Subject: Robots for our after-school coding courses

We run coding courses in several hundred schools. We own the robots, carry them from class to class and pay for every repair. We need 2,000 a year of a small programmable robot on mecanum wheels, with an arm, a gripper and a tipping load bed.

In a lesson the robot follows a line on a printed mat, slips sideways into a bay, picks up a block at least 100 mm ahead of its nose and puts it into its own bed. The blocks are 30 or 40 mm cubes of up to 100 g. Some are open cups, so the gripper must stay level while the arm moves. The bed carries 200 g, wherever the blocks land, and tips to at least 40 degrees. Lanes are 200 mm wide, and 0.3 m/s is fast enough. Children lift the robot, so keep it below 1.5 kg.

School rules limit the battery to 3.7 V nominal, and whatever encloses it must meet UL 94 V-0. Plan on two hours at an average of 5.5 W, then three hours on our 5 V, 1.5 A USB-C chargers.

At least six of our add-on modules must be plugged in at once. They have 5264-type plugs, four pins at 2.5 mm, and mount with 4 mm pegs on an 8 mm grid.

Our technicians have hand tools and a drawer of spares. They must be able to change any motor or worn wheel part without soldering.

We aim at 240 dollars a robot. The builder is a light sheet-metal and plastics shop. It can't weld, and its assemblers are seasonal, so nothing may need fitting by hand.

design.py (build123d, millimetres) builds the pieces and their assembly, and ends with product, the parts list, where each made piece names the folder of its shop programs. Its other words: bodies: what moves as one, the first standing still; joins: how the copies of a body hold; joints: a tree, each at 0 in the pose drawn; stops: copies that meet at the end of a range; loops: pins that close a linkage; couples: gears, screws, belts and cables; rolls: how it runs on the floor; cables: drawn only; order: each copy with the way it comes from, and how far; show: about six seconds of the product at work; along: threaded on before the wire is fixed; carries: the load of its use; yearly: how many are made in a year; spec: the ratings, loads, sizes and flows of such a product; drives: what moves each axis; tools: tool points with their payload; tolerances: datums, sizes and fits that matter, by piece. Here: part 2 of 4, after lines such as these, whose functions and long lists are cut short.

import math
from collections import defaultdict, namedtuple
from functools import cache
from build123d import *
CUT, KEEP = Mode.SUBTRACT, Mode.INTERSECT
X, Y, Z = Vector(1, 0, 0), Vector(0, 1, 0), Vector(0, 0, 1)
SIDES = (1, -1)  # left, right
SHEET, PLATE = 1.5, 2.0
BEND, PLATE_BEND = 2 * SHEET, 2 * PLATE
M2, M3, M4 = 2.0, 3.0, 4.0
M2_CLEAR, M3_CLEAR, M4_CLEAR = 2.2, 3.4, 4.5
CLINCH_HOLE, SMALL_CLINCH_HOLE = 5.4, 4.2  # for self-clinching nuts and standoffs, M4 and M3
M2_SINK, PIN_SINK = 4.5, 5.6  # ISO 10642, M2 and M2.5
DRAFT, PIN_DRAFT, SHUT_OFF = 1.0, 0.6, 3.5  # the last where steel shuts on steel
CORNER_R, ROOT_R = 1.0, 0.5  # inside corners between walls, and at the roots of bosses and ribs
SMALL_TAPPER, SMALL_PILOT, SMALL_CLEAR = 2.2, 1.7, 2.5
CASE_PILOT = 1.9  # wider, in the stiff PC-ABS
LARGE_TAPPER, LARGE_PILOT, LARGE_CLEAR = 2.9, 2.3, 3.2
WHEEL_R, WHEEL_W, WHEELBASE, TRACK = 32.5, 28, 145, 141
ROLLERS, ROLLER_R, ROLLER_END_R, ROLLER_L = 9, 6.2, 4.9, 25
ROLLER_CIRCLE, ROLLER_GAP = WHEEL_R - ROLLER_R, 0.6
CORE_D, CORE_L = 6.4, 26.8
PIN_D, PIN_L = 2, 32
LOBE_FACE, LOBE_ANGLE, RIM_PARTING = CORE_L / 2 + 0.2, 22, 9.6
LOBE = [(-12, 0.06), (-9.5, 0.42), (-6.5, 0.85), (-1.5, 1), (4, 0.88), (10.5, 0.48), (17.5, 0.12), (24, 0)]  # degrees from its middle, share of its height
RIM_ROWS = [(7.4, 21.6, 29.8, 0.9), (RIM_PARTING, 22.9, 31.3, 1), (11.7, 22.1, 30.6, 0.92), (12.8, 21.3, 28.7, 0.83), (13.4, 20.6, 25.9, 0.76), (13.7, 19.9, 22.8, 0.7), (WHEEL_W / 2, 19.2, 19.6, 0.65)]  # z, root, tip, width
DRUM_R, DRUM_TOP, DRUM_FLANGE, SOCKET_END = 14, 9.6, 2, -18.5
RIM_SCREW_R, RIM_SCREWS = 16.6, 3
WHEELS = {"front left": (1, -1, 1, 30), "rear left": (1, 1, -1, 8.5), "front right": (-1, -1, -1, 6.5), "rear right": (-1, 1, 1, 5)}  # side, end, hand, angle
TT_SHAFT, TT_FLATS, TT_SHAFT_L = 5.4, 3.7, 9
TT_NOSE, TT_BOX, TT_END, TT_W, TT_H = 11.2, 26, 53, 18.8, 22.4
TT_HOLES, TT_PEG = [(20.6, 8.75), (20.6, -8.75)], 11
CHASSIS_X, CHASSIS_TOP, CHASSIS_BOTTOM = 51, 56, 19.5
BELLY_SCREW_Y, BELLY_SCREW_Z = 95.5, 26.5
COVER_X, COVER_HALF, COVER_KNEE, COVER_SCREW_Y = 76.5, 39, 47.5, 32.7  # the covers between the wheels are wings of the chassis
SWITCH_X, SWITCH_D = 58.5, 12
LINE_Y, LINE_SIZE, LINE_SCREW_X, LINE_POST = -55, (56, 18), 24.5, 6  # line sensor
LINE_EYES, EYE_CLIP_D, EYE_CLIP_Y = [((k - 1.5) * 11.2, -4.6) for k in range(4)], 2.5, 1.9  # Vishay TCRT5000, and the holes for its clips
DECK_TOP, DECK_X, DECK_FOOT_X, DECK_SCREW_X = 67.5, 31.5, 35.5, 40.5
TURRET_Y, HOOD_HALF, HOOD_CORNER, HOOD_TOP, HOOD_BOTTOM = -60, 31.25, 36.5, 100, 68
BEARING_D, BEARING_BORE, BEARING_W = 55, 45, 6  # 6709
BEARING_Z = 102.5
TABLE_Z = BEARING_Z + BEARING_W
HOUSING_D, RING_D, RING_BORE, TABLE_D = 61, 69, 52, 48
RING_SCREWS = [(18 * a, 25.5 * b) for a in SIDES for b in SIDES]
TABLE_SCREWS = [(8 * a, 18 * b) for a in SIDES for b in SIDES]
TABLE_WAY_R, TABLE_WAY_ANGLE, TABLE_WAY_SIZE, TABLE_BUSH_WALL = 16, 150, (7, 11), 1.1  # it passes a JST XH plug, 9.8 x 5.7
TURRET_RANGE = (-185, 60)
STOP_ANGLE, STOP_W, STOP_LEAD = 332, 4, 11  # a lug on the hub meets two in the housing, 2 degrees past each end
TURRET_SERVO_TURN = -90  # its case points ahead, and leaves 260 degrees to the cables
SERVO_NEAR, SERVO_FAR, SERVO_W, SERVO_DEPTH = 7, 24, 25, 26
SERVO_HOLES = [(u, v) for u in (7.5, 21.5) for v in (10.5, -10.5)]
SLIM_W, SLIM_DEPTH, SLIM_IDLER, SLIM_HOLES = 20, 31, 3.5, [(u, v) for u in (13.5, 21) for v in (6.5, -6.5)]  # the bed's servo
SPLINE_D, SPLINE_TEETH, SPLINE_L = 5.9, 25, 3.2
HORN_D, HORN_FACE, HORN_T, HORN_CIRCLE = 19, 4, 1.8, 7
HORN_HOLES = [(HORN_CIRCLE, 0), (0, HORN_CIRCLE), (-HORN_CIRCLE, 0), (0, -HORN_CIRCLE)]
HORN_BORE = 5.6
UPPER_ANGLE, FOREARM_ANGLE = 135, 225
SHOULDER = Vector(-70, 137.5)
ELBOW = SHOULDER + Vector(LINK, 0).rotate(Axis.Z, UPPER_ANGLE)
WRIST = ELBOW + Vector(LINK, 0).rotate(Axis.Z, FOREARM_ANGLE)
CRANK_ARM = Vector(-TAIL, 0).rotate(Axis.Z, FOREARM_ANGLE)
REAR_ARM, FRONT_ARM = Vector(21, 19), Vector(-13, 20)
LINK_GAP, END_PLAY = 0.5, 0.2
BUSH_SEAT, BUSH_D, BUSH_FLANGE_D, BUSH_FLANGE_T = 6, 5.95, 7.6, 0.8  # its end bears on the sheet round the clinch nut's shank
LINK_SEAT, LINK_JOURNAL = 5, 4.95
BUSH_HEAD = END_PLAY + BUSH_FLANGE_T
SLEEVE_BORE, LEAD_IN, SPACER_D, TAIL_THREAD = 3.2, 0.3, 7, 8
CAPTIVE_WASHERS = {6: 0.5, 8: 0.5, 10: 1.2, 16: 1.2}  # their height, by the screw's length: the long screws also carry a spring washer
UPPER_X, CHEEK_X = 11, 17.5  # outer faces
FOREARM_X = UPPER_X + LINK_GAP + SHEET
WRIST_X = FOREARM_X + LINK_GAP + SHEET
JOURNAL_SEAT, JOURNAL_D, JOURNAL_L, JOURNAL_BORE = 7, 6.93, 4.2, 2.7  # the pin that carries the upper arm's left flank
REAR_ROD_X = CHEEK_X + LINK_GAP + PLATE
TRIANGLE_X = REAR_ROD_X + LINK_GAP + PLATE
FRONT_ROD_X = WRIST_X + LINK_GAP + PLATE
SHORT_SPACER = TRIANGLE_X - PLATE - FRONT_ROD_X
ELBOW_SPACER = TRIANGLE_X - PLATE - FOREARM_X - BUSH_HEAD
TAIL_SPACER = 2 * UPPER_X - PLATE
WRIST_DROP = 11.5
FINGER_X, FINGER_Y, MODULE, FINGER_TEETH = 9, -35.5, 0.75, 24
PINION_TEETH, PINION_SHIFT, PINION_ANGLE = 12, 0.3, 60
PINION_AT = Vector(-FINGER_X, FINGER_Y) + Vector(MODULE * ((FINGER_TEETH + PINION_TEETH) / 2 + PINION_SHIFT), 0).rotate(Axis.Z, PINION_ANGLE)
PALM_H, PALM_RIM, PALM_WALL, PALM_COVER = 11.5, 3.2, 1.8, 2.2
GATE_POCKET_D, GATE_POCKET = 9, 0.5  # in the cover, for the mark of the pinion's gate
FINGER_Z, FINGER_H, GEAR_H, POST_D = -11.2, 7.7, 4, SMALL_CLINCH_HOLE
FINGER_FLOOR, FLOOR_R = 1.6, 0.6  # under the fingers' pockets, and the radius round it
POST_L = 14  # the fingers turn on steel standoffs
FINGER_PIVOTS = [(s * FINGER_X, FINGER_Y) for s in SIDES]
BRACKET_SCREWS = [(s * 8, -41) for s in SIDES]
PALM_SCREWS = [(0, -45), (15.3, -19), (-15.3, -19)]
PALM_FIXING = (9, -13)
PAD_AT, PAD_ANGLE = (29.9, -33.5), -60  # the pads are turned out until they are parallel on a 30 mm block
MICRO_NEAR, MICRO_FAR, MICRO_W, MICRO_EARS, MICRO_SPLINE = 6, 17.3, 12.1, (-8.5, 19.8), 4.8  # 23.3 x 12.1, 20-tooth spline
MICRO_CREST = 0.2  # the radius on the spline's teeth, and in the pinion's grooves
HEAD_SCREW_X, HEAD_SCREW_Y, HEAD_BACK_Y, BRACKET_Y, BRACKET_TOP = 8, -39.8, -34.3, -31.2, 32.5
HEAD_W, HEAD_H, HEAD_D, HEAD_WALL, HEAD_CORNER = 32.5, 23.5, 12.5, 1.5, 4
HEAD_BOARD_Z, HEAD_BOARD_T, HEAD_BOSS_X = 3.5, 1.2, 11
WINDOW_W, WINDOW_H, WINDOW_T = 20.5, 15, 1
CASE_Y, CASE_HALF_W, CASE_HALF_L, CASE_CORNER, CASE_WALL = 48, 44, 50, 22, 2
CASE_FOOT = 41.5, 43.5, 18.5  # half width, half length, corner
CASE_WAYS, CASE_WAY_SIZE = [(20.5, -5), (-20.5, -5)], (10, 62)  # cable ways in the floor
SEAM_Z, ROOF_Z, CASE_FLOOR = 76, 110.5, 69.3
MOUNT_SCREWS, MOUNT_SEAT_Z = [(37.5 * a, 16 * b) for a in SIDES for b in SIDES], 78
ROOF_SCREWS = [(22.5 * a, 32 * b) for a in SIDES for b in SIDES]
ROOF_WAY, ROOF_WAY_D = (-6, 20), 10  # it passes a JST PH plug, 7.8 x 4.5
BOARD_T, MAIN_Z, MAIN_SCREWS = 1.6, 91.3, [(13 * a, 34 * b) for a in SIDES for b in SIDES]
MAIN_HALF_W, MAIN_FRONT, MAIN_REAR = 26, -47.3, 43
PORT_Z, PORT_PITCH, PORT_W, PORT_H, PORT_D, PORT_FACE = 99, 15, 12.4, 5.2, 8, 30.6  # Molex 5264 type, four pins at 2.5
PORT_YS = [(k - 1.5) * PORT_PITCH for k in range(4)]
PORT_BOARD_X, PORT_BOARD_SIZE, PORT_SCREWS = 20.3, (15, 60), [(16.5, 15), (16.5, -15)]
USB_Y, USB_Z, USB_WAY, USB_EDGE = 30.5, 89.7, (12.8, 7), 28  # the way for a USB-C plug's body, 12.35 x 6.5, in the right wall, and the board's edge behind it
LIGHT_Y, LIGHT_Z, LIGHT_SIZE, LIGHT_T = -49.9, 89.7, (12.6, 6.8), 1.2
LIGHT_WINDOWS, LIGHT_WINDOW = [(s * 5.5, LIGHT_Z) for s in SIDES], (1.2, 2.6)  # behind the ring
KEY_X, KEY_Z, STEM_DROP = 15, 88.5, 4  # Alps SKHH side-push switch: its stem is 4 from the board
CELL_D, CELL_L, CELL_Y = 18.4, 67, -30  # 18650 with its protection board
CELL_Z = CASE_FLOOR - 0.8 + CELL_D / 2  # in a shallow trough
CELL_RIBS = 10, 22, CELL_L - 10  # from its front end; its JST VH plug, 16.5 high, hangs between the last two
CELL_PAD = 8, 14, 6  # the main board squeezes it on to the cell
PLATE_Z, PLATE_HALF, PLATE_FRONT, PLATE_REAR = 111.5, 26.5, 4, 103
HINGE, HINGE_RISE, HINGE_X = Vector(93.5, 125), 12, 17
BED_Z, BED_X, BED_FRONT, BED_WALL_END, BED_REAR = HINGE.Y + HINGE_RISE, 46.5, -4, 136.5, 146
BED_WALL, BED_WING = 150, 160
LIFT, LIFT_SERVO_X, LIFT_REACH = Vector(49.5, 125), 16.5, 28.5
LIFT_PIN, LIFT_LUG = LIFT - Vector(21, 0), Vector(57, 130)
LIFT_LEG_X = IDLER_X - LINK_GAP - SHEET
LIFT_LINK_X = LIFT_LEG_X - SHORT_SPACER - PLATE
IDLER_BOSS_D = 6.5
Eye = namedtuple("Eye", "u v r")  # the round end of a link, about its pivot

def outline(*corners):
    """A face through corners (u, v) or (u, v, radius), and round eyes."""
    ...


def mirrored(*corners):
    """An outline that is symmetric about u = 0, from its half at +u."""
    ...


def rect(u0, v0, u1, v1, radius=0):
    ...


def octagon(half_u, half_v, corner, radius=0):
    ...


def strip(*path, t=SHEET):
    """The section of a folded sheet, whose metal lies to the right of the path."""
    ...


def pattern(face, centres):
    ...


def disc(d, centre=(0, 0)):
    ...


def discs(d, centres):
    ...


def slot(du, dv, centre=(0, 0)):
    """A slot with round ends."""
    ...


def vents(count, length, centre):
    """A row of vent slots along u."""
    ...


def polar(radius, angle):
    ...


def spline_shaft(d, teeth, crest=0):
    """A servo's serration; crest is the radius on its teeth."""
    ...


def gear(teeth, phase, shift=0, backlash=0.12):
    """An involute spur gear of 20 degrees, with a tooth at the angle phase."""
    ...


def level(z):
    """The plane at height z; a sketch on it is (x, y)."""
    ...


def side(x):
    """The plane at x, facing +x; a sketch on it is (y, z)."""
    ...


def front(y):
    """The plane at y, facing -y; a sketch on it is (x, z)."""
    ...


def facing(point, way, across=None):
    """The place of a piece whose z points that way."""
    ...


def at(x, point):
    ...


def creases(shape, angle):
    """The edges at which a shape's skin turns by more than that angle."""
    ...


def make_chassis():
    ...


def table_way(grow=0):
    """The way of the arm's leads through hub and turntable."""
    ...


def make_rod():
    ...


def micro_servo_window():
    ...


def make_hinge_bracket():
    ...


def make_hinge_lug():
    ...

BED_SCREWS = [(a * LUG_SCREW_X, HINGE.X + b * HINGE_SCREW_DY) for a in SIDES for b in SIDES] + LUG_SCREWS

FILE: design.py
def make_bed():
    flat, fold, start = BED_X - BEND, BED_Z + BEND, BED_FRONT + BEND
    wall, face = side(BED_X), front(BED_FRONT)
    with BuildPart() as bed:
        extrude(level(BED_Z) * outline((0, start), (flat, start), (flat, BED_WALL_END), (flat - 10, BED_REAR, 3), (0, BED_REAR)), SHEET)
        extrude(front(BED_WALL_END) * strip((BED_X, fold), (BED_X, BED_Z), (flat, BED_Z)), BED_WALL_END - start - 1)
        extrude(wall * outline((start + 1, fold), (BED_WALL_END, fold), (122, BED_WALL, 2), (39, BED_WALL, 1), (25, BED_WING, 2), (BED_FRONT + SHEET + 0.2, BED_WING, 1),
                               (BED_FRONT + SHEET + 0.2, fold + 1.5), (start + 1, fold + 1.5)), -SHEET)
        extrude(wall * outline((1.5, 147, 1), (35.5, 147, 1), (23.5, 155.5, 1), (1.5, 155.5, 1)), -SHEET, mode=CUT)
        extrude(wall * vents(19, 4.6, (78.7, 145.3)), -SHEET, mode=CUT)
        mirror(about=Plane.YZ)
        extrude(Plane.YZ * strip((start, BED_Z), (BED_FRONT, BED_Z), (BED_FRONT, fold)), flat - 1, both=True)
        extrude(face * mirrored((flat - 1, fold), (flat - 1, fold + 1.5), (BED_X, fold + 1.5), (BED_X, BED_WING, 1), (32, BED_WING, 1.5), (27, 153, 1)), -SHEET)
        extrude(face * mirrored((18.5, 143.2, 1), (23.5, 149.3, 1)), -SHEET, mode=CUT)
        extrude(level(BED_Z) * discs(M3, BED_SCREWS), SHEET, mode=CUT)
    return bed.part


# ---------------------------------------------------------------- turned pieces


def make_pivot_bush():
    """The screw clamps it, and the link runs on it; z = 0 is the link's outer face. Its shoulder spans a channel's flank and the gap behind."""
    with BuildPart() as piece:
        revolve(Plane.XZ * outline((0, -PLATE), (BUSH_D / 2 - LEAD_IN, -PLATE), (BUSH_D / 2, LEAD_IN - PLATE), (BUSH_D / 2, END_PLAY), (BUSH_FLANGE_D / 2, END_PLAY), (BUSH_FLANGE_D / 2, BUSH_HEAD), (0, BUSH_HEAD)))
        Hole(SLEEVE_BORE / 2)
    return piece.part


def spacer(gap):
    """A spacer with its link's journal, by which it sits in the link until the screw is in; z = 0 is the end under the screw's washer."""
    shoulder, length = PLATE + END_PLAY, END_PLAY / 2 + PLATE + gap
    with BuildPart() as piece:
        revolve(Plane.XZ * outline((0, 0), (LINK_JOURNAL / 2 - LEAD_IN, 0), (LINK_JOURNAL / 2, LEAD_IN), (LINK_JOURNAL / 2, shoulder), (SPACER_D / 2, shoulder), (SPACER_D / 2, length), (0, length)))
        Hole(SLEEVE_BORE / 2)
    return piece.part


def make_thin_spacer():
    return spacer(LINK_GAP)


def make_short_spacer():
    return spacer(SHORT_SPACER)


def make_elbow_spacer():
    return spacer(ELBOW_SPACER)


def make_shoulder_pin():
    with BuildPart() as pin:
        extrude(disc(JOURNAL_D), JOURNAL_L)
        chamfer(pin.edges().filter_by(GeomType.CIRCLE), LEAD_IN)
        with Locations((0, 0, JOURNAL_L)):
            CounterSinkHole(JOURNAL_BORE / 2, PIN_SINK / 2, JOURNAL_L, 90)
    return pin.part


# ---------------------------------------------------------------- wheels: the axle is z, the outer face +z


def round_wheel(shape, count=ROLLERS):
    return [shape.rotate(Axis.Z, k * 360 / count) for k in range(count)]


def lobe_clearance():
    """What each roller's end takes from a right-hand rim."""
    waist = ROLLER_L / 4
    radius = ROLLER_R - (ROLLER_R - ROLLER_END_R) / 4 + ROLLER_GAP
    with BuildPart() as room:
        extrude(level(5) * outline((23.5, 1.8), (20.1, 6.9), (20.1, 15.2), (34.2, 15.2), (34.2, 1.8)), 12, taper=SHUT_OFF)
        with Locations(Pos(ROLLER_CIRCLE, 0) * Rot(-45, 0, 0) * Pos(0, 0, waist)):  # the barrel, with its running gap
            Cone(radius, ROLLER_END_R + ROLLER_GAP, ROLLER_L / 2 - waist, align=(Align.CENTER, Align.CENTER, Align.MIN))
        split(bisect_by=Plane((0, 0, LOBE_FACE * math.sqrt(2)), z_dir=(0, 1, 1)), keep=Keep.BOTTOM)
    return round_wheel(room.part)


def rim_hollows():
    """The pin seats, which open toward the wheel's middle, and the coring of a right-hand rim."""
    corner = lambda along, across: ((along - across) / math.sqrt(2), (along + across) / math.sqrt(2))
    end, half = PIN_L / 2 + 0.1, PIN_D / 2 + 0.06
    a, b, c = corner(LOBE_FACE - 1, half), corner(end, half), corner(end, -half)
    with BuildPart() as seats:
        extrude(side(ROLLER_CIRCLE) * outline(a, b, c, (c[0] + 0.1, 5), (a[0] - 0.1, 5)), 2 * half, both=True)
        extrude(Plane.XZ * Pos(ROLLER_CIRCLE, 0) * mirrored((half + 0.09, 5), (half, b[1])), -15, mode=KEEP)
        extrude(level(5) * disc(3.4, (22.4, 10.8)), 6.8, taper=DRAFT)
    with BuildPart() as groove:
        revolve(Plane.XZ * outline((16.0, 5), (19.9, 5), (19.7, 11.8, 0.8), (17.8, 11.8), (16.1, 9.2)))
        extrude(level(DRUM_TOP - 1.4) * discs(7.6, RIM_SCREW_HOLES), 5, taper=-DRAFT, mode=CUT)
    return round_wheel(seats.part) + [groove.part]


RIM_SCREW_HOLES = [polar(RIM_SCREW_R, k * 360 / RIM_SCREWS) for k in range(RIM_SCREWS)]


def star(z, root, tip, width):
    """The rim's outline at the height z, with a swept lobe for each roller."""
    points = [(*polar(root + share * (tip - root), LOBE_ANGLE + angle * width + k * 360 / ROLLERS), z) for k in range(ROLLERS) for angle, share in LOBE]
    return Wire([Edge.make_spline(points, periodic=True, parameters=list(range(len(points) + 1)))])


@cache
def rim_blank():
    """A right-hand rim without its screw holes."""
    face, seat, stars = WHEEL_W / 2, DRUM_FLANGE / 2, [star(*row) for row in RIM_ROWS]
    with BuildPart() as rim:
        add(Solid.make_loft(stars[:2], ruled=True))
        add(Solid.make_loft(stars[1:]))
        extrude(level(seat) * disc(31.8), 7.5, taper=-DRAFT)
        revolve(Plane.XZ * outline((0, seat), (DRUM_R + 0.35, seat), (DRUM_R + 0.2, DRUM_TOP + 0.3), (17.7, face), (0, face)), mode=CUT)
        add(lobe_clearance() + rim_hollows(), mode=CUT)
        extrude(level(seat) * discs(4.2, RIM_SCREW_HOLES), DRUM_TOP - seat - 1.2, taper=-PIN_DRAFT)
    return rim.part


def outer_rim():
    with BuildPart() as rim:
        add(rim_blank())
        extrude(level(DRUM_FLANGE / 2) * discs(SMALL_PILOT, RIM_SCREW_HOLES), 7, taper=PIN_DRAFT, mode=CUT)
    return rim.part


def inner_rim():
    with BuildPart() as rim:
        add(rim_blank())
        extrude(discs(SMALL_CLEAR, RIM_SCREW_HOLES), DRUM_TOP, taper=PIN_DRAFT, mode=CUT)
        extrude(level(DRUM_TOP) * discs(4.5, RIM_SCREW_HOLES), 5, taper=-DRAFT, mode=CUT)
    return rim.part


def make_outer_rim_right():
    return outer_rim()


def make_outer_rim_left():
    return mirror(outer_rim(), Plane.XZ)


def make_inner_rim_right():
    return inner_rim()


def make_inner_rim_left():
    return mirror(inner_rim(), Plane.XZ)


SOCKET_FLOOR = CHASSIS_X - SHEET + TT_SHAFT_L - TRACK / 2


def double_d(d, flats):
    return (disc(d) & rect(-d, -flats / 2, d, flats / 2)).faces()[0]


def make_wheel_centre():
    seat, crown = DRUM_FLANGE / 2, DRUM_TOP + 1.8
    with BuildPart() as centre:
        revolve(Plane.XZ * outline((0, SOCKET_END), (4.5, SOCKET_END), (4.8, -seat), (18.6, -seat), (18.6, seat), (DRUM_R + 0.15, seat), (DRUM_R, DRUM_TOP, 0.6), (8, crown, 20), (0, crown)))
        with BuildPart(mode=Mode.PRIVATE) as pocket:
            extrude(level(crown) * outline(Eye(6.5, 0, 1.3), (12.9, -3, 0.6), (12.9, 3, 0.6)), seat - crown, taper=DRAFT)
        add(round_wheel(pocket.part), mode=CUT)
        revolve(Plane.XZ * outline((0, SOCKET_FLOOR + 2), (2.7, SOCKET_FLOOR + 2), (3.0, -seat), (3.8, crown), (0, crown)), mode=CUT)
        extrude(level(SOCKET_END) * double_d(TT_SHAFT + 0.12, TT_FLATS + 0.12), SOCKET_FLOOR - SOCKET_END, mode=CUT)  # for the TT shaft
        extrude(level(SOCKET_END) * disc(TT_SHAFT + 0.8), 0.4, taper=44, mode=CUT)
        Hole(SMALL_CLEAR / 2)
        extrude(discs(SMALL_CLEAR, RIM_SCREW_HOLES), seat, both=True, mode=CUT)
    return centre.part


@cache
def core_blank():
    with BuildPart() as core:
        revolve(Plane.XZ * outline((0, -CORE_L / 2), (CORE_D / 2 - 0.1, -CORE_L / 2), (CORE_D / 2 + 0.15, 0), (CORE_D / 2 - 0.1, CORE_L / 2), (0, CORE_L / 2)))
    return core.part


def make_roller_core():
    with BuildPart() as core:
        add(core_blank())
        extrude(disc(PIN_D + 0.25), CORE_L / 2, both=True, taper=-PIN_DRAFT, mode=CUT)
    return core.part


def make_roller():
    half = ROLLER_L / 2
    with BuildPart() as roller:
        with BuildSketch(Plane.XZ):
            with BuildLine():
                ThreePointArc((ROLLER_END_R, -half), (ROLLER_R, 0), (ROLLER_END_R, half))
                Polyline((ROLLER_END_R, half), (0, half), (0, -half), (ROLLER_END_R, -half))
            make_face()
        revolve()
        fillet(roller.edges().filter_by(GeomType.CIRCLE).filter_by(lambda e: e.is_closed), 0.5)
        add(core_blank(), mode=CUT)
    return roller.part


# ---------------------------------------------------------------- turret bearing


def make_bearing_housing(stock=0):
    """With stock on its seat, it is the moulding before boring."""
    r = BEARING_D / 2
    with BuildPart() as housing:
        revolve(Plane.XZ * outline((RING_BORE / 2, HOOD_TOP), (HOUSING_D / 2, HOOD_TOP), (HOUSING_D / 2 - 0.15, TABLE_Z), (r + 0.4, TABLE_Z), (r - stock, TABLE_Z - 0.4 - stock),
                                   (r - 1.3 * stock, BEARING_Z), (RING_BORE / 2 + 0.1, BEARING_Z)))
        extrude(level(HOOD_TOP) * discs(6.4, RING_SCREWS), TABLE_Z - HOOD_TOP, taper=PIN_DRAFT)
        extrude(level(HOOD_TOP) * discs(M3_CLEAR, RING_SCREWS), TABLE_Z - HOOD_TOP, taper=-PIN_DRAFT, mode=CUT)  # it floats on its screws until the bearing has centred it
        for end, way in zip(TURRET_RANGE, (-1, 1)):
            extrude(level(HOOD_TOP) * Rot(0, 0, STOP_ANGLE + end + way * STOP_LEAD) * rect(TABLE_D / 2 + 0.3, -STOP_W / 2, RING_BORE / 2 + 0.5, STOP_W / 2), BEARING_Z - HOOD_TOP - 0.1)
    return housing.part


HUB_WEB, HUB_RIM_DROP = HOOD_TOP - SHEET + HORN_FACE, 0.8


def make_turret_hub(stock=0):
    """With stock on its seat, it is the moulding before milling."""
    low, top, rim, r = BEARING_Z - 1.5, TABLE_Z - 0.1, TABLE_Z - HUB_RIM_DROP, BEARING_BORE / 2
    pilot = HORN_D / 2 + 0.05
    with BuildPart() as hub:
        revolve(Plane.XZ * outline((HORN_BORE / 2, HUB_WEB), (r - 2, HUB_WEB), (r - 2, low), (TABLE_D / 2, low), (TABLE_D / 2, BEARING_Z), (r + 1.3 * stock, BEARING_Z), (r + stock, rim - 0.4 - stock), (r - 0.4, rim),
                                   (r - 1.9, rim), (r - 2, HUB_WEB + 2), (HORN_BORE / 2, HUB_WEB + 2)))
        extrude(level(HUB_WEB + 2) * discs(5.4, TABLE_SCREWS), top - HUB_WEB - 2, taper=DRAFT)
        extrude(level(top) * discs(LARGE_PILOT, TABLE_SCREWS), HUB_WEB - top, taper=PIN_DRAFT, mode=CUT)
        extrude(discs(M2_CLEAR, HORN_HOLES), top, mode=CUT)
        revolve(Plane.XZ * outline((pilot, HUB_WEB), (pilot, low + 0.5), (pilot + 0.3, low + 0.2), (pilot + 1.4, low + 0.2), (pilot + 1.4, HUB_WEB)))  # centres it on the horn
        extrude(level(low) * Rot(0, 0, STOP_ANGLE) * rect(r, -STOP_W / 2, RING_BORE / 2 - 0.4, STOP_W / 2), BEARING_Z - low)
        extrude(level(HUB_WEB + 2) * table_way(TABLE_BUSH_WALL), TABLE_Z + PLATE - HUB_WEB - 2, taper=PIN_DRAFT)  # a bush for the cables, through the turntable
        extrude(level(HUB_WEB) * table_way(), TABLE_Z + PLATE - HUB_WEB, taper=-PIN_DRAFT, mode=CUT)
    return hub.part


# ---------------------------------------------------------------- gripper


def palm_plan(inset=0):
    a, b = inset, inset * 0.3
    return outline((4 - b, -48.2 + a, 2), (19 - a, -41 + 2 * b, 2), (19 - a, -13 - a, 1.5), (13 - a, -10 - a), (8 - a, -0.5 - a, 1.5), (-11 + a, -0.5 - a, 1.5), (-13 + a, -10 - a), (-19 + a, -13 - a, 1.5),
                   (-19 + a, -41 + 2 * b, 2), (b - 4, -48.2 + a, 2))


def palm_room():
    """The hollow of the gripper's housing, open to the front for the fingers."""
    with BuildPart() as room:
        extrude(level(-PALM_H - 1) * palm_plan(PALM_WALL), PALM_H + 1 - PALM_WALL, taper=DRAFT)
        extrude(level(-PALM_H - 1) * rect(-22, -52, 22, -21.8), PALM_H + 1 - PALM_RIM, taper=SHUT_OFF)
    return room.part


def make_gripper_housing():
    with BuildPart() as housing:
        extrude(level(-PALM_H) * palm_plan(), PALM_H, taper=DRAFT)
        chamfer(housing.edges().group_by(Axis.Z)[-1], 0.6)
        add(palm_room(), mode=CUT)
        ceiling, depth = level(-PALM_WALL), PALM_WALL - PALM_H
        extrude(ceiling * discs(5.4, PALM_SCREWS), depth, taper=PIN_DRAFT)
        extrude(ceiling * disc(6.2, PALM_FIXING), depth, taper=PIN_DRAFT)
        extrude(ceiling * discs(8, FINGER_PIVOTS), PALM_WALL - PALM_RIM)
        extrude(discs(POST_D + 0.3, FINGER_PIVOTS), -PALM_RIM, mode=CUT)
        extrude(level(-PALM_H) * discs(SMALL_PILOT, PALM_SCREWS), 7.5, taper=PIN_DRAFT, mode=CUT)
        extrude(disc(LARGE_PILOT, PALM_FIXING), 1.5 - PALM_H, taper=PIN_DRAFT, mode=CUT)
        extrude(micro_servo_window(), -PALM_RIM, mode=CUT)
        extrude(discs(2.8, [(PINION_AT.X, PINION_AT.Y + y) for y in MICRO_EARS]), -1, mode=CUT)  # room for the screws' tips
        extrude(discs(M3_CLEAR, BRACKET_SCREWS), -0.8, mode=CUT)
    return housing.part


def make_gripper_cover():
    with BuildPart() as cover:
        extrude(level(-PALM_H) * palm_plan(), -PALM_COVER, taper=3)
        extrude(level(-PALM_H) * discs(POST_D + 0.3, FINGER_PIVOTS), PALM_H + SHEET - POST_L, mode=CUT)
        extrude(level(-PALM_H) * disc(GATE_POCKET_D, PINION_AT), -GATE_POCKET, mode=CUT)
        extrude(discs(3.2, FINGER_PIVOTS), -2 * PALM_H, mode=CUT)
        extrude(discs(SMALL_CLEAR, PALM_SCREWS), -2 * PALM_H, mode=CUT)
    return cover.part


PAD_PLACE = Pos(*PAD_AT) * Rot(0, 0, PAD_ANGLE)


def pad_key():
    return mirrored((1.7, -0.2), (1.7, 0.6), (2.2, 1.2), (1.7, 1.9))


def finger(phase):
    """The left finger, about its pivot; z = 0 is its underside."""
    pad_seat = [tuple((PAD_PLACE * Pos(u, 0)).position)[:2] for u in (8.7, -7.4)]
    with BuildPart() as piece:
        extrude(outline((0, 4.6), (12.5, 6.2, 3), (32.5, -5, 1), (42, -25, 1.5), (37.4, -41, 0.8), *pad_seat, (24, -13, 1.5), (10, -3.5, 2), (2, -4.4)), FINGER_H, taper=DRAFT / 2)
        extrude(disc(10), FINGER_H, taper=DRAFT / 2)
        extrude(gear(FINGER_TEETH, phase), GEAR_H)
        Hole(POST_D / 2 + 0.12)
        top = level(FINGER_H)
        extrude(top * outline((7, 3.5, 0.8), (12.2, 4.3, 1), (29.5, -5.4, 0.8), (24.3, -11, 0.8), (10.6, -1.8, 1), (7, -2.1, 0.8)), FINGER_FLOOR - FINGER_H, taper=DRAFT, mode=CUT)
        for d, centre in ((7, (30.4, -12.7)), (7.4, (32.4, -21.4)), (5.6, (34.2, -29))):
            extrude(top * disc(d, centre), FINGER_FLOOR - FINGER_H, taper=DRAFT, mode=CUT)
        extrude(discs(3.2, [(38.5, -24.8), (35.9, -34.6)]), FINGER_H - FINGER_FLOOR, taper=DRAFT, mode=CUT)  # coring
        floors = [face for face in piece.faces().filter_by(Plane.XY) if round(face.center().Z, 1) in (FINGER_FLOOR, FINGER_H - FINGER_FLOOR)]
        fillet([edge for face in floors for edge in face.edges()], FLOOR_R)
        extrude(PAD_PLACE * Pos(2.5, 0) * pad_key(), FINGER_H, mode=CUT)
    return piece.part


def make_left_finger():
    return finger(180)


def make_right_finger():
    return mirror(finger(180 + 180 / FINGER_TEETH), Plane.YZ)


def make_finger_pad():
    """Its back lies on y = 0."""
    with BuildPart() as pad:
        extrude(outline((-7, 0), (10.5, 0), (10.5, -1.5, 0.6), (6.5, -2.2, 4), (1.5, -1.2, 6), (-4, -2.2, 3), (-7, -1.5, 0.6)), 5.6, both=True)
        extrude(Plane.XZ * rect(-7, -5.6, 10.5, 5.6, 2), 4, both=True, mode=KEEP)
        extrude(Pos(2.5, 0) * pad_key(), FINGER_H / 2, both=True)  # snaps into the finger's dovetail
        for s in SIDES:  # lips over the finger's edges
            extrude(front(0) * rect(-5.5, s * FINGER_H / 2, -1, s * (FINGER_H / 2 + 1.5), 0.5), -1.5)
    return pad.part


PINION_H, PINION_COUNTERBORE, MICRO_BOSS_Z, MICRO_SHAFT_Z = 6.6, 1.8, -4.4, -8


def make_pinion():
    mesh = (PINION_ANGLE - 180 / FINGER_TEETH) / (360 / FINGER_TEETH)
    with BuildPart() as pinion:
        extrude(gear(PINION_TEETH, PINION_ANGLE + 180 + (mesh % 1 + 0.5) * 360 / PINION_TEETH, PINION_SHIFT), GEAR_H)
        extrude(disc(7.5), PINION_H, taper=DRAFT)
        extrude(level(PINION_H) * spline_shaft(MICRO_SPLINE, 20, MICRO_CREST), MICRO_SHAFT_Z - FINGER_Z - PINION_H, mode=CUT)
        extrude(disc(4.3), PINION_COUNTERBORE, mode=CUT)
        Hole(M2_CLEAR / 2)
    return pinion.part


# ---------------------------------------------------------------- sensor head: z = 0 is its back, +z looks ahead


def window_shape(grow=0):
    return double_d(WINDOW_W + 2 * grow, WINDOW_H + 2 * grow)


HEAD_BOSSES = [(s * HEAD_BOSS_X, 0) for s in SIDES]
HEAD_SCREW_Z = HEAD_BACK_Y - HEAD_SCREW_Y
HEAD_BEZEL = HEAD_D + 0.8


def head_room():
    with BuildPart() as room:
        extrude(octagon(HEAD_W / 2 - HEAD_WALL, HEAD_H / 2 - HEAD_WALL, HEAD_CORNER - 0.9), HEAD_D - 2.4, taper=DRAFT / 2)
    return room.part


def make_sensor_case():
    inside = HEAD_H / 2 - HEAD_WALL
    with BuildPart() as case:
        extrude(octagon(HEAD_W / 2, HEAD_H / 2, HEAD_CORNER), HEAD_D, taper=DRAFT / 2)
        chamfer(case.edges().group_by(Axis.Z)[-1], 1.4)
        extrude(level(HEAD_D) * window_shape(2.2), HEAD_BEZEL - HEAD_D, taper=35)
        add(head_room(), mode=CUT)
        extrude(level(HEAD_D - 2.4) * discs(4.4, HEAD_BOSSES), HEAD_BOARD_Z + HEAD_BOARD_T - HEAD_D + 2.4, taper=DRAFT)
        extrude(level(HEAD_D - 2.4) * pattern(rect(-0.7, inside - 2.2, 0.7, inside + 0.3), [(s * (HEAD_SCREW_X - 4.35), 0) for s in SIDES]), 4 - HEAD_D, taper=DRAFT / 2)  # keeps the nuts from turning
        extrude(discs(SMALL_PILOT, HEAD_BOSSES), HEAD_D - 1.6, mode=CUT)
        extrude(level(HEAD_BEZEL) * window_shape(0.12), -WINDOW_T, mode=CUT)
        loft([level(HEAD_BEZEL - WINDOW_T) * window_shape(-1.6), level(HEAD_D - 1.5) * double_d(7, 6)], mode=CUT)
        extrude(level(HEAD_D - 2.5) * double_d(7, 6), 1, mode=CUT)
        for reach in (HEAD_BEZEL - WINDOW_T, HEAD_BOARD_Z + HEAD_BOARD_T + 1.9):  # a fin keeps the window's glare from the receiver
            extrude(level(HEAD_D - 2.4) * rect(-0.55, -6.5, 0.55, 6.5), reach - HEAD_D + 2.4, taper=PIN_DRAFT)
        extrude(front(HEAD_H / 2 + 1) * discs(M4_CLEAR, [(s * HEAD_SCREW_X, HEAD_SCREW_Z) for s in SIDES]), HEAD_WALL + 1.3, mode=CUT)
    return case.part


def make_sensor_window():
    with BuildPart() as window:
        extrude(window_shape(), WINDOW_T)
    return window.part


def make_sensor_back():
    with BuildPart() as back:
        extrude(octagon(HEAD_W / 2 - HEAD_WALL - 0.1, HEAD_H / 2 - HEAD_WALL - 0.1, HEAD_CORNER - 0.9), 1.2)
        extrude(pattern(disc(7), HEAD_BOSSES), HEAD_BOARD_Z, taper=DRAFT)
        extrude(discs(4.5, HEAD_BOSSES), 2, mode=CUT)
        extrude(discs(SMALL_CLEAR, HEAD_BOSSES), HEAD_BOARD_Z, mode=CUT)
        extrude(rect(-5.5, -3.5, 5.5, 3.5, 1), 1.2, mode=CUT)
    return back.part


# ---------------------------------------------------------------- controller


def case_plan(inset=0):
    return octagon(CASE_HALF_W - inset, CASE_HALF_L - inset, CASE_CORNER - 0.6 * inset, 3)


def case_body(inset):
    """The upper shell's outside, or with an inset its room."""
    i = inset
    with BuildPart() as body:
        extrude(level(SEAM_Z) * case_plan(i), ROOF_Z - SEAM_Z, taper=DRAFT)
        extrude(Plane.XZ * mirrored((46, SEAM_Z), (46, 78 - 1.4 * i), (42.3 - 0.6 * i, 82.5 - 0.85 * i), (32 - i, 86 - 0.8 * i, 3 + i), (30 - i, ROOF_Z + 1)), CASE_HALF_L, both=True, mode=KEEP)
        extrude(Plane.YZ * mirrored((51, SEAM_Z), (51, 102.5 - 1.2 * i), (45, 107 - 1.1 * i, 6), (28, ROOF_Z - i, 20)), CASE_HALF_W, both=True, mode=KEEP)
        extrude(level(99.5 - i) * mirrored((13.5 + i, -53), (11 + i, -46 + i, 1)), 12, taper=-3, mode=CUT)  # the sounder's scoop
    return body.part

@cache
def case_room():
    """The upper shell's room, round its bosses"""
    above_seam = lambda edge: edge.center().Z > SEAM_Z + 1
    with BuildPart() as room:
        add(case_body(CASE_WALL))
        fillet(creases(room.part, 55).filter_by(above_seam), CORNER_R)
        for z, d, centres, height, draft in ((SEAM_Z, 10.6, MOUNT_SCREWS, 10, DRAFT), (PLATE_Z - 6.5, 8.4, ROOF_SCREWS, 6, DRAFT), (PORT_Z, 4.8, PORT_BOSSES, 12, PIN_DRAFT)):
            extrude(level(z) * discs(d, centres), height, taper=-draft, mode=CUT)
            fillet(room.edges(Select.NEW).filter_by(above_seam), ROOT_R)
        extrude(level(MAIN_Z + BOARD_T) * discs(4.8, MAIN_SCREWS), 18, taper=-PIN_DRAFT, mode=CUT)
    return room.part


PORT_BOSSES = [(s * x, y) for s in SIDES for x, y in PORT_SCREWS]


def case_lip(outer, inner):
    """The lip that locates the two shells; it leaves the front panel free."""
    return case_plan(outer) - case_plan(inner) - rect(-16 - outer, -60, 16 + outer, -40)


def case_pilots():
    """The upper shell's holes that open downward."""
    with BuildPart() as holes:
        extrude(level(MAIN_Z + BOARD_T) * discs(CASE_PILOT, MAIN_SCREWS), 8, taper=PIN_DRAFT)
        extrude(level(PORT_Z) * discs(CASE_PILOT, PORT_BOSSES), 8, taper=PIN_DRAFT)
        extrude(level(SEAM_Z) * case_lip(1, CASE_WALL + 0.2), 1.6)
    return holes.part


def front_panel():
    """The shallow field that runs over the seam."""
    return front(-CASE_HALF_L + 0.6) * mirrored((15.5, DECK_TOP - 1), (11.5, 82.5, 1.5))


def port_shape(grow=0):
    return outline((-PORT_W / 2 - grow, -grow), (PORT_W / 2 + grow - 1.4, -grow), (PORT_W / 2 + grow, 1.4 - grow), (PORT_W / 2 + grow, PORT_H + grow), (-PORT_W / 2 - grow, PORT_H + grow))


def key_shape(grow=0):
    return rect(-3.15 - grow, -5.35 - grow, 3.15 + grow, 5.35 + grow, 2.2 + grow)


def make_controller_top():
    face = front(-CASE_HALF_L)
    with BuildPart() as top:
        add(case_body(0))
        extrude(level(PLATE_Z) * discs(8.2, ROOF_SCREWS), -3.5, taper=-DRAFT)
        add(case_room(), mode=CUT)
        add(case_pilots(), mode=CUT)
        extrude(level(MOUNT_SEAT_Z) * discs(7.2, MOUNT_SCREWS), 9, taper=-DRAFT, mode=CUT)
        extrude(discs(M3_CLEAR, MOUNT_SCREWS), MOUNT_SEAT_Z, mode=CUT)
        extrude(level(PLATE_Z) * discs(4.92, ROOF_SCREWS), -5.3, mode=CUT)  # for heat-set inserts
        extrude(level(ROOF_Z) * disc(ROOF_WAY_D, ROOF_WAY), -CASE_WALL, mode=CUT)
        for turn in (Rot(0, 0, 0), Rot(0, 0, 180)):  # the right side's ports
            extrude(turn * (side(PORT_FACE - 3) * pattern(port_shape(0.15), [(y, PORT_Z) for y in PORT_YS])), 5, mode=CUT)
        extrude(side(-USB_EDGE) * Pos(USB_Y, USB_Z) * rect(-USB_WAY[0] / 2, -USB_WAY[1] / 2, USB_WAY[0] / 2, USB_WAY[1] / 2, 2), -8, taper=-PIN_DRAFT, mode=CUT)
        extrude(front(LIGHT_Y + LIGHT_T) * slot(*[size + 0.2 for size in LIGHT_SIZE], (0, LIGHT_Z)), LIGHT_T, mode=CUT)
        extrude(face * pattern(slot(*LIGHT_WINDOW), LIGHT_WINDOWS), -3, mode=CUT)
        extrude(face * Pos(KEY_X, KEY_Z) * key_shape(0.25), -3, mode=CUT)
        extrude(front(-47) * discs(1.2, [((k - (n - 1) / 2) * 2.4, 101 + 1.7 * row) for row, n in enumerate((5, 4, 5)) for k in range(n)]), -3.6, mode=CUT)
        extrude(level(96.2) * rect(-12, -CASE_HALF_L - 1, 12, 0.9 - CASE_HALF_L), 3.4, taper=-DRAFT, mode=CUT)  # the step below the sounder
        extrude(front_panel(), 1, mode=CUT)
    return top.part


def tub(inset, floor):
    """The lower shell's outside, or with an inset its room."""
    half_w, half_l, corner = CASE_FOOT
    foot = octagon(half_w - 0.8 * inset, half_l - 0.5 * inset, corner - 0.2 * inset, 3)
    with BuildPart() as body:
        loft([level(floor) * foot, level(SEAM_Z - 1.5 + 0.4 * inset) * case_plan(inset + 0.03), level(SEAM_Z) * case_plan(inset)], ruled=True)
    return body.part


def bottom_room():
    with BuildPart() as room:
        add(tub(CASE_WALL, CASE_FLOOR))
        fillet(room.edges().group_by(Axis.Z)[0], CORNER_R)
        extrude(level(SEAM_Z) * case_plan(CASE_WALL), 2)
    return room.part


def make_controller_bottom():
    floor, bay = level(CASE_FLOOR), disc(CELL_D + 0.4, (0, CELL_Z + 0.2))
    with BuildPart() as bottom:
        add(tub(0, DECK_TOP))
        extrude(level(SEAM_Z) * case_lip(1.1, CASE_WALL), 1.4)
        add(bottom_room(), mode=CUT)
        with BuildPart(mode=CUT):
            extrude(front_panel(), -8)
            extrude(front_panel(), 1)
            extrude(Plane.YZ * outline((0.6 - CASE_HALF_L, SEAM_Z), (0.6 - CASE_HALF_L, SEAM_Z - 1.4), (0.6 - CASE_FOOT[1], DECK_TOP), (0, DECK_TOP), (0, SEAM_Z)), 20, both=True, mode=CUT)
        extrude(floor * discs(6.6, MOUNT_SCREWS), SEAM_Z - CASE_FLOOR, taper=DRAFT)
        for half, places, height in ((11, CELL_RIBS, CELL_Z - CASE_FLOOR - 1), (5, (-0.8, CELL_L + 0.8), 6)):  # the cell's cradle and its end stops
            extrude(floor * pattern(rect(-half, -0.7, half, 0.7), [(0, CELL_Y + y) for y in places]), height, taper=DRAFT / 2)
            fillet(bottom.edges(Select.LAST).group_by(Axis.Z)[0], ROOT_R)
        extrude(front(CELL_Y - 0.1) * bay, -CELL_L - 0.2, mode=CUT)
        extrude(level(SEAM_Z) * discs(M3_CLEAR, MOUNT_SCREWS), DECK_TOP - SEAM_Z, taper=PIN_DRAFT, mode=CUT)
        extrude(pattern(slot(*CASE_WAY_SIZE), CASE_WAYS), CASE_FLOOR, mode=CUT)
    return bottom.part


def make_light_ring():
    """The status light; z = 0 is its face."""
    with BuildPart() as ring:
        extrude(slot(*LIGHT_SIZE), -LIGHT_T)
        extrude(rect(-4.8, -2, 4.8, 2, 1), -LIGHT_T, mode=CUT)
    return ring.part


KEY_STEM, KEY_TRAVEL, KEY_FLANGE = 3.5, 0.25, (-4.3, -6.5, 4.3, 2.3)
STEM_AT = (0, MAIN_Z - STEM_DROP - KEY_Z)


def make_key():
    with BuildPart() as key:
        extrude(level(-2.2) * key_shape(), 2.5)
        extrude(level(-2.2) * rect(-4, KEY_FLANGE[3], 4, 6), 0.7, mode=CUT)  # clears the board's edge
        extrude(level(-2.2) * rect(*KEY_FLANGE, 1), -1)  # catches behind the wall
        extrude(level(0.3) * disc(4.4), 0.4, taper=20)
        extrude(level(0.7) * disc(2.8), -0.2, mode=CUT)
        extrude(level(-0.4) * disc(KEY_STEM + 0.3, STEM_AT), -2.8, mode=CUT)
    return key.part


# ---------------------------------------------------------------- circuit boards


def board(plan, thickness, *holes):
    with BuildPart() as piece:
        extrude(plan, thickness)
        for d, centres in holes:
            extrude(discs(d, centres), thickness, mode=CUT)
    return piece.part


def make_main_board():
    """It hangs in the controller with its parts downward; a tongue carries the USB-C socket to the wall."""
    plan = mirrored((MAIN_HALF_W - 7, MAIN_FRONT), (MAIN_HALF_W, MAIN_FRONT + 7), (MAIN_HALF_W, MAIN_REAR - 3), (MAIN_HALF_W - 3, MAIN_REAR))
    tongue = outline((MAIN_HALF_W, USB_Y - 8), (USB_EDGE, USB_Y - 6), (USB_EDGE, USB_Y + 6), (MAIN_HALF_W, USB_Y + 8))
    return board(plan + tongue, BOARD_T, (SMALL_CLEAR, MAIN_SCREWS))


def make_port_board():
    w, l = PORT_BOARD_SIZE
    return board(rect(-w / 2, -l / 2, w / 2, l / 2), BOARD_T, (SMALL_CLEAR, [(x - PORT_BOARD_X, y) for x, y in PORT_SCREWS]))


def make_sensor_board():
    return board(rect(-14.5, -7, 14.5, 7), HEAD_BOARD_T, (SMALL_CLEAR, HEAD_BOSSES))


def make_line_board():
    w, l = LINE_SIZE
    return board(rect(-w / 2, -l / 2, w / 2, l / 2), BOARD_T, (3.2, [(s * LINE_SCREW_X, 0) for s in SIDES]), (EYE_CLIP_D, [(x, y + s * EYE_CLIP_Y) for x, y in LINE_EYES for s in SIDES]))


# ---------------------------------------------------------------- bought parts


def hexagon(flats):
    return outline(*[polar(flats / math.sqrt(3), k * 60) for k in range(6)])


@cache
def screw(d, length, head_d, head_h, crown, socket=0, knurled=False):
    """A screw with a hexagon socket of that size, or else a cross recess."""
    with BuildPart() as piece:
        extrude(outline(*[polar(head_d / 2 - 0.12 * (k % 2), k * 7.5) for k in range(48)]) if knurled else disc(head_d), head_h)
        if not knurled:
            fillet(piece.edges().group_by(Axis.Z)[-1], crown)
        extrude(disc(d), -length)
        chamfer(piece.edges().group_by(Axis.Z)[0], 0.12 * d)
        if socket:
            extrude(level(head_h) * hexagon(socket), -0.55 * head_h, mode=CUT)
        else:
            for w, l in ((0.18 * d, 0.9 * d), (0.9 * d, 0.18 * d)):
                extrude(level(head_h) * rect(-w / 2, -l / 2, w / 2, l / 2), -0.7 * head_h, mode=CUT)
    return piece.part


def cap_screw(d, length):
    """ISO 4762; the M4 ones have knurled heads."""
    return screw(d, length, *{M3: (5.5, 3, 0.3, 2.5), M4: (7, 4, 0, 3, True)}[d])


@cache
def washered_screw(length):
    """An M3 cap screw with captive washers: z = 0 bears on the work."""
    height = CAPTIVE_WASHERS[length]
    with BuildPart() as piece:
        add(Pos(0, 0, height) * cap_screw(M3, length))
        extrude(disc(5.4), height)
        extrude(disc(7), min(CAPTIVE_WASHERS.values()))
    return piece.part


def pan_screw(d, length):
    """ISO 7045, and the pan-head screws for plastics."""
    return screw(d, length, *{M2: (4, 1.6, 0.8), 2.5: (5, 2.1, 1), M3: (5.6, 2.4, 1.2), SMALL_TAPPER: (4.2, 1.8, 0.7), LARGE_TAPPER: (5.5, 2.4, 1)}[d])


def wafer_screw(d, length):
    return screw(d, length, *{M2: (4, 0.8, 0.3), M3: (6, 0.9, 0.3)}[d])


@cache
def sunk_screw(d, length, head_d):
    """ISO 10642: z = 0 is the top of its head."""
    with BuildPart() as piece:
        revolve(Plane.XZ * outline((0, 0), (head_d / 2, 0), (d / 2, (d - head_d) / 2), (d / 2, -length), (0, -length)))
        extrude(hexagon(0.6 * d), -0.4 * d, mode=CUT)
    return piece.part


def standoff(length):
    """Self-clinching M3, tapped through: its head lies flush in the sheet at z = 0."""
    return sleeve(M3, (SMALL_CLINCH_HOLE, 0, length))


def clinch_nut(d=M3):
    """Self-clinching: z = 0 bears on the sheet."""
    body, height, shank = {M3: (6.3, 1.5, SMALL_CLINCH_HOLE), M4: (7.9, 2, CLINCH_HOLE)}[d]
    return sleeve(d, (body, 0, height), (shank, -0.9, 0))


@cache
def sleeve(bore, *steps):
    """A washer, ring or insert: steps are (diameter, from z, to z)."""
    with BuildPart() as piece:
        for d, z0, z1 in steps:
            extrude(level(z0) * disc(d), z1 - z0)
        if bore:
            Hole(bore / 2)
    return piece.part


@cache
def nut(d, flats, height):
    with BuildPart() as piece:
        extrude(hexagon(flats), height)
        Hole(d / 2)
    return piece.part


def make_tail_spacer():
    with BuildPart() as piece:
        extrude(hexagon(5.5), TAIL_SPACER)
        for z in (0, TAIL_SPACER - TAIL_THREAD):
            extrude(level(z) * disc(M3), TAIL_THREAD, mode=CUT)
    return piece.part


def make_motor():
    """TT gearmotor: its shaft is z, and z = 0 the face that bears on the chassis."""
    with BuildPart() as motor:
        extrude(outline((-TT_NOSE, -TT_H / 2, 5), (TT_BOX, -TT_H / 2), (TT_BOX, TT_H / 2), (-TT_NOSE, TT_H / 2, 5)), -TT_W)
        extrude(side(TT_BOX) * Pos(0, -TT_W / 2) * double_d(20.4, 15.4), TT_END - TT_BOX)
        extrude(disc(7.2), 1)
        extrude(disc(4, (TT_PEG, 0)), 1.4)
        extrude(level(1) * disc(TT_SHAFT + 0.1), -12, mode=CUT)
        extrude(discs(3.1, TT_HOLES), -TT_W, mode=CUT)
    return motor.part


def make_motor_shaft():
    with BuildPart() as shaft:
        extrude(level(-10.9) * disc(TT_SHAFT), 12.4)
        extrude(double_d(TT_SHAFT, TT_FLATS), TT_SHAFT_L)
        extrude(level(TT_SHAFT_L) * disc(SMALL_PILOT), -8, mode=CUT)
    return shaft.part


SOCKET_BAY, SOCKET_PITCH = (7.7, -8.4, 13.3, 8.4), 8.4


def servo_case(width, depth, holes, idler):
    """The output is z, the front face z = 0, and the case reaches toward +x."""
    back, half = level(-depth), width / 2
    with BuildPart() as case:
        extrude(rect(-SERVO_NEAR, -half, SERVO_FAR, half, 1), -depth)
        chamfer(case.edges().group_by(Axis.Z)[-1] + case.edges().group_by(Axis.Z)[0], 0.6)
        extrude(back * rect(-4.5, -8.8, SERVO_FAR - 0.7, 8.8, 1), -2)
        extrude(level(-depth - 2) * rect(*SOCKET_BAY), 7, mode=CUT)
        extrude(disc(SPLINE_D + 0.1), -6, mode=CUT)
        extrude(discs(M2, holes), -6, mode=CUT)
        if idler:
            extrude(side(-SERVO_NEAR) * Pos(0, ROOF_WAY[0] - LIFT_SERVO_X) * rect(-4, -2.5, 4, 2.5), 3, mode=CUT)  # the bus socket
            extrude(level(-depth - 2) * disc(IDLER_BOSS_D), 2 - SLIM_IDLER)
            extrude(level(-depth - SLIM_IDLER) * disc(M3), 6, mode=CUT)
        else:
            extrude(back * discs(M2, holes), 4, mode=CUT)
            extrude(back * pattern(rect(-2, -2, 2, 2, 1.5), [(1.8 - SERVO_NEAR, s * (half - 1.8)) for s in SIDES]), 3, mode=CUT)
            extrude(level(-depth - 2) * disc(5), 3, mode=CUT)
    return case.part


def make_servo_sockets():
    x0, y0, x1, y1 = SOCKET_BAY
    with BuildPart() as sockets:
        extrude(rect(x0, y0, x1 - 1, y1), -6.2)
        extrude(level(-6.2) * pattern(rect(x0 + 0.6, -3.5, x1 - 1.6, 3.5), [(0, s * SOCKET_PITCH / 2) for s in SIDES]), 4.5, mode=CUT)
        extrude(level(-1.7) * discs(0.6, [(x0 + 1.8, s * SOCKET_PITCH / 2 + k * 2) for s in SIDES for k in (-1, 0, 1)]), -3.4)
    return sockets.part


def output_shaft(d, teeth, low, length, bore, crest=0):
    with BuildPart() as shaft:
        extrude(spline_shaft(d, teeth, crest), length)
        extrude(disc(d), -low)
        extrude(level(length) * disc(bore), -6.5, mode=CUT)
    return shaft.part


def make_horn():
    with BuildPart() as horn:
        extrude(level(HORN_FACE) * disc(HORN_D), -HORN_T)
        extrude(level(0.4) * disc(9), HORN_FACE - 0.4)
        extrude(spline_shaft(SPLINE_D, SPLINE_TEETH), SPLINE_L, mode=CUT)
        Hole(2.7 / 2)
        extrude(discs(M2, HORN_HOLES), HORN_FACE, mode=CUT)
    return horn.part


def make_micro_servo():
    """Head down: z = 0 is the wrist's underside, and the case reaches toward +y."""
    with BuildPart() as case:
        extrude(level(-2.5) * rect(-MICRO_W / 2, -MICRO_NEAR, MICRO_W / 2, MICRO_FAR, 0.6), 19.7)
        extrude(level(SHEET) * rect(-MICRO_W / 2, MICRO_EARS[0] - 2.1, MICRO_W / 2, MICRO_EARS[1] + 2.1, 1), 2)
        extrude(level(MICRO_BOSS_Z) * disc(11), 3)
        extrude(level(MICRO_BOSS_Z) * disc(MICRO_SPLINE + 0.1), 5, mode=CUT)
        extrude(discs(M2_CLEAR, [(0, y) for y in MICRO_EARS]), 4, mode=CUT)
    return case.part


def make_main_switch():
    with BuildPart() as switch:
        revolve(Plane.XZ * outline((0, -18), (5, -18), (5, -12), (SWITCH_D / 2, -12), (SWITCH_D / 2, 0), (7, 0), (7, 0.4), (4.8, 1.8), (4.3, 1.8), (4.3, 3, 0.4), (0, 3)))
    return switch.part


def make_port_socket():
    """Its mouth is z = 0, its underside y = 0."""
    with BuildPart() as socket:
        extrude(port_shape(), -PORT_D)
        extrude(port_shape(-0.7), 2 - PORT_D, mode=CUT)
        extrude(level(2 - PORT_D) * discs(0.8, [((k - 1.5) * 2.5, 2.2) for k in range(4)]), 4.8)
    return socket.part


def make_key_switch():
    """A right-angle tactile switch: z = 0 is the end of its stem."""
    with BuildPart() as switch:
        extrude(level(-3.3) * rect(-3.75, -3.2, 3.75, STEM_DROP), -4)
        extrude(disc(KEY_STEM + 0.1), -4, mode=CUT)
        extrude(level(-4) * disc(4.5), -1 - KEY_TRAVEL, mode=CUT)
    return switch.part


def make_cable_clip():
    """A push-in clip for the leads of add-on modules: z = 0 bears on the link."""
    with BuildPart() as clip:
        revolve(Plane.XZ * outline((0, 5.2), (2.8, 5.2, 1.2), (2.8, 1.8, 0.8), (2.2, 1), (2.2, 0), (1.55, 0), (1.55, -SHEET), (1.95, -SHEET), (1.3, -SHEET - 1.3), (0, -SHEET - 1.3)))
        extrude(Plane.YZ * disc(3.2, (0, 3.4)), 3, both=True, mode=CUT)
        extrude(level(4) * rect(-3, -1.2, 3, 1.2), 2, mode=CUT)
        extrude(level(0.6) * rect(-3, -0.6, 3, 0.6), -4, mode=CUT)
    return clip.part


def make_cell_pad():
    """At its free thickness: z = 0 is midway between the cell and the main board."""
    w, l, t = CELL_PAD
    with BuildPart() as pad:
        extrude(rect(-w / 2, -l / 2, w / 2, l / 2), t / 2, both=True)
    return pad.part


# ---------------------------------------------------------------- places

TURRET, CASE = Pos(0, TURRET_Y), Pos(0, CASE_Y)
PALM = Pos(0, WRIST.X, WRIST.Y - WRIST_DROP)
HEAD = PALM * facing((0, HEAD_BACK_Y, BRACKET_TOP - SHEET - HEAD_H / 2), -Y)
MICRO = PALM * Pos(PINION_AT)
PADS = [PALM * Pos(s * FINGER_X, FINGER_Y, FINGER_Z + FINGER_H / 2) * Rot(0, 90 - 90 * s, 0) * PAD_PLACE for s in SIDES]
KEY = CASE * facing((KEY_X, 0.2 - CASE_HALF_L, KEY_Z), -Y)
DOWN = Rot(180, 0, 0)
HUBS = [facing((s * TRACK / 2, end * WHEELBASE / 2, WHEEL_R), s * X, Z) * Rot(0, 0, angle) for s, end, _, angle in WHEELS.values()]
HANDS = [hand for _, _, hand, _ in WHEELS.values()]
MOTORS = [facing((s * (CHASSIS_X - SHEET), end * WHEELBASE / 2, WHEEL_R), s * X, -end * Y) for s, end, _, _ in WHEELS.values()]
ROLLER_PLACES = [hub * Rot(0, 0, k * 360 / ROLLERS) * Pos(ROLLER_CIRCLE, 0) * Rot(-45 * hand, 0, 0) for hub, hand in zip(HUBS, HANDS) for k in range(ROLLERS)]
SERVOS = [TURRET * Pos(0, 0, HOOD_TOP - SHEET) * Rot(0, 0, TURRET_SERVO_TURN), facing(at(-CHEEK_X, SHOULDER), X, Y), facing(at(CHEEK_X, SHOULDER), -X, Y), facing(at(LIFT_SERVO_X, LIFT), X, -Y)]  # turret, shoulder, crank, bed
OUTPUTS = [place * Rot(0, 0, angle) for place, angle in zip(SERVOS, (0, UPPER_ANGLE, 180 - FOREARM_ANGLE, 0))]
BELLY_FIXINGS = [facing((s * x, end * y, BELLY_SCREW_Z), s * X) for x, y in ((CHASSIS_X, BELLY_SCREW_Y), (COVER_X, COVER_SCREW_Y)) for s in SIDES for end in SIDES]
LINE_POSTS = [Pos(s * LINE_SCREW_X, LINE_Y, CHASSIS_BOTTOM + SHEET) * DOWN for s in SIDES]
LINE_Z = CHASSIS_BOTTOM + SHEET - LINE_POST
QUARTERS = [TURRET * Rot(0, 0, a) for a in (0, 90, 180, 270)]
PORT_SIDES = [CASE, CASE * Rot(0, 0, 180)]


def link(x, start, end, way):
    """The place of a link that runs from start to end in the plane x, its z toward way."""
    return facing(at(x, start), way * X, at(0, end - start))


def pivot(x, point, way):
    """The place of a pivot whose screw enters the face x of a link from the side way."""
    return facing(at(x, point), way * X)


UPPER_ARM, FOREARM = link(0, SHOULDER, ELBOW, 1), link(0, ELBOW, WRIST, -1)
# Each pivot: its place, the body that its screw is fast to, and the screw's length
PIVOTS = {
    "left elbow": (pivot(FOREARM_X, ELBOW, 1), "upper arm", 6),
    "right elbow": (pivot(-FOREARM_X, ELBOW, -1), "upper arm", None),
    "triangle": (pivot(-TRIANGLE_X, ELBOW, -1), "upper arm", 16),
    "left tail": (pivot(FOREARM_X, ELBOW + CRANK_ARM, 1), "drive rod", 10),
    "right tail": (pivot(-FOREARM_X, ELBOW + CRANK_ARM, -1), "drive rod", 10),
    "left wrist": (pivot(WRIST_X, WRIST, 1), "forearm", 6),
    "right wrist": (pivot(-WRIST_X, WRIST, -1), "forearm", 6),
    "left hinge": (pivot(HINGE_X + LINK_GAP + SHEET, HINGE, 1), "chassis", 6),
    "right hinge": (pivot(-HINGE_X - LINK_GAP - SHEET, HINGE, -1), "chassis", 6),
    "idler": (pivot(LIFT_LEG_X, LIFT, -1), "chassis", None),
    "crank pin": (pivot(UPPER_X - PLATE, SHOULDER + CRANK_ARM, -1), "crank", 6),
    "cheek pin": (pivot(-REAR_ROD_X, SHOULDER + REAR_ARM, -1), "turret", 8),
    "rear corner": (pivot(-TRIANGLE_X, ELBOW + REAR_ARM, -1), "rear rod", 8),
    "front corner": (pivot(-TRIANGLE_X, ELBOW + FRONT_ARM, -1), "front rod", 10),
    "wrist pin": (pivot(-FRONT_ROD_X, WRIST + FRONT_ARM, -1), "wrist", 8),
    "lift pin": (pivot(LIFT_LINK_X, LIFT_PIN, -1), "lift arm", 8),
    "bed pin": (pivot(LIFT_LINK_X, LIFT_LUG, -1), "bed", 8),
}
# A channel's flank runs on a flanged bush. A flat link runs on a spacer's journal, under a screw with a captive washer.
SPACERS = {"Thin spacer": (LINK_GAP, ["crank pin", "cheek pin", "rear corner", "wrist pin", "bed pin"]), "Short spacer": (SHORT_SPACER, ["front corner", "lift pin"]), "Elbow spacer": (ELBOW_SPACER, ["triangle"])}
GAPS = {name: gap for gap, names in SPACERS.values() for name in names}
BUSHED = [name for name in PIVOTS if name not in GAPS]
PIVOT_SCREWS = {length: [name for name in BUSHED if PIVOTS[name][2] == length] for length in (6, 10)}
WASHERED_SCREWS = {length: [name for name in GAPS if PIVOTS[name][2] == length] for length in CAPTIVE_WASHERS}
# The steel threads of the pivots are clinch nuts, on the far side of these links, with their thickness
INSERTS = {"left elbow": ("Upper arm-1", SHEET), "right elbow": ("Upper arm-1", SHEET), "left wrist": ("Forearm-1", SHEET), "right wrist": ("Forearm-1", SHEET), "left hinge": ("Hinge bracket-1", SHEET),
           "right hinge": ("Hinge bracket-2", SHEET), "crank pin": ("Crank-1", PLATE), "cheek pin": ("Right cheek-1", PLATE), "rear corner": ("Rod-1", PLATE), "front corner": ("Rod-2", PLATE),
           "wrist pin": ("Wrist-1", SHEET), "lift pin": ("Lift arm-1", SHEET), "bed pin": ("Lift lug-1", SHEET)}


def insert_place(name):
    return PIVOTS[name][0] * Pos(0, 0, -PLATE - GAPS.get(name, 0) - INSERTS[name][1]) * DOWN


def pivot_spacers(kind, piece):
    return [PIVOTS[name][0] * Pos(0, 0, END_PLAY / 2) * DOWN * piece for name in SPACERS[kind][1]]


def pivot_screws(length):
    return [PIVOTS[name][0] * Pos(0, 0, BUSH_HEAD) * cap_screw(M3, length) for name in PIVOT_SCREWS[length]]


def washered_screws(length):
    return [PIVOTS[name][0] * Pos(0, 0, END_PLAY / 2) * washered_screw(length) for name in WASHERED_SCREWS[length]]


if __name__ == "__main__":
    motor, motor_shaft, centre, core, roller = make_motor(), make_motor_shaft(), make_wheel_centre(), make_roller_core(), make_roller()
    outer_right, outer_left, inner_right, inner_left = make_outer_rim_right(), make_outer_rim_left(), make_inner_rim_right(), make_inner_rim_left()
    servo, servo_output, sockets, horn = servo_case(SERVO_W, SERVO_DEPTH, SERVO_HOLES, False), output_shaft(SPLINE_D, SPLINE_TEETH, 5.9, SPLINE_L, 2.5), make_servo_sockets(), make_horn()
    rod, clip, pad, bush = make_rod(), make_cable_clip(), make_finger_pad(), make_pivot_bush()
    hinge_bracket, hinge_lug, port_board, port_socket = make_hinge_bracket(), make_hinge_lug(), make_port_board(), make_port_socket()
    assembly = Compound(children=[
        Pos() * make_chassis(),  # Chassis-1
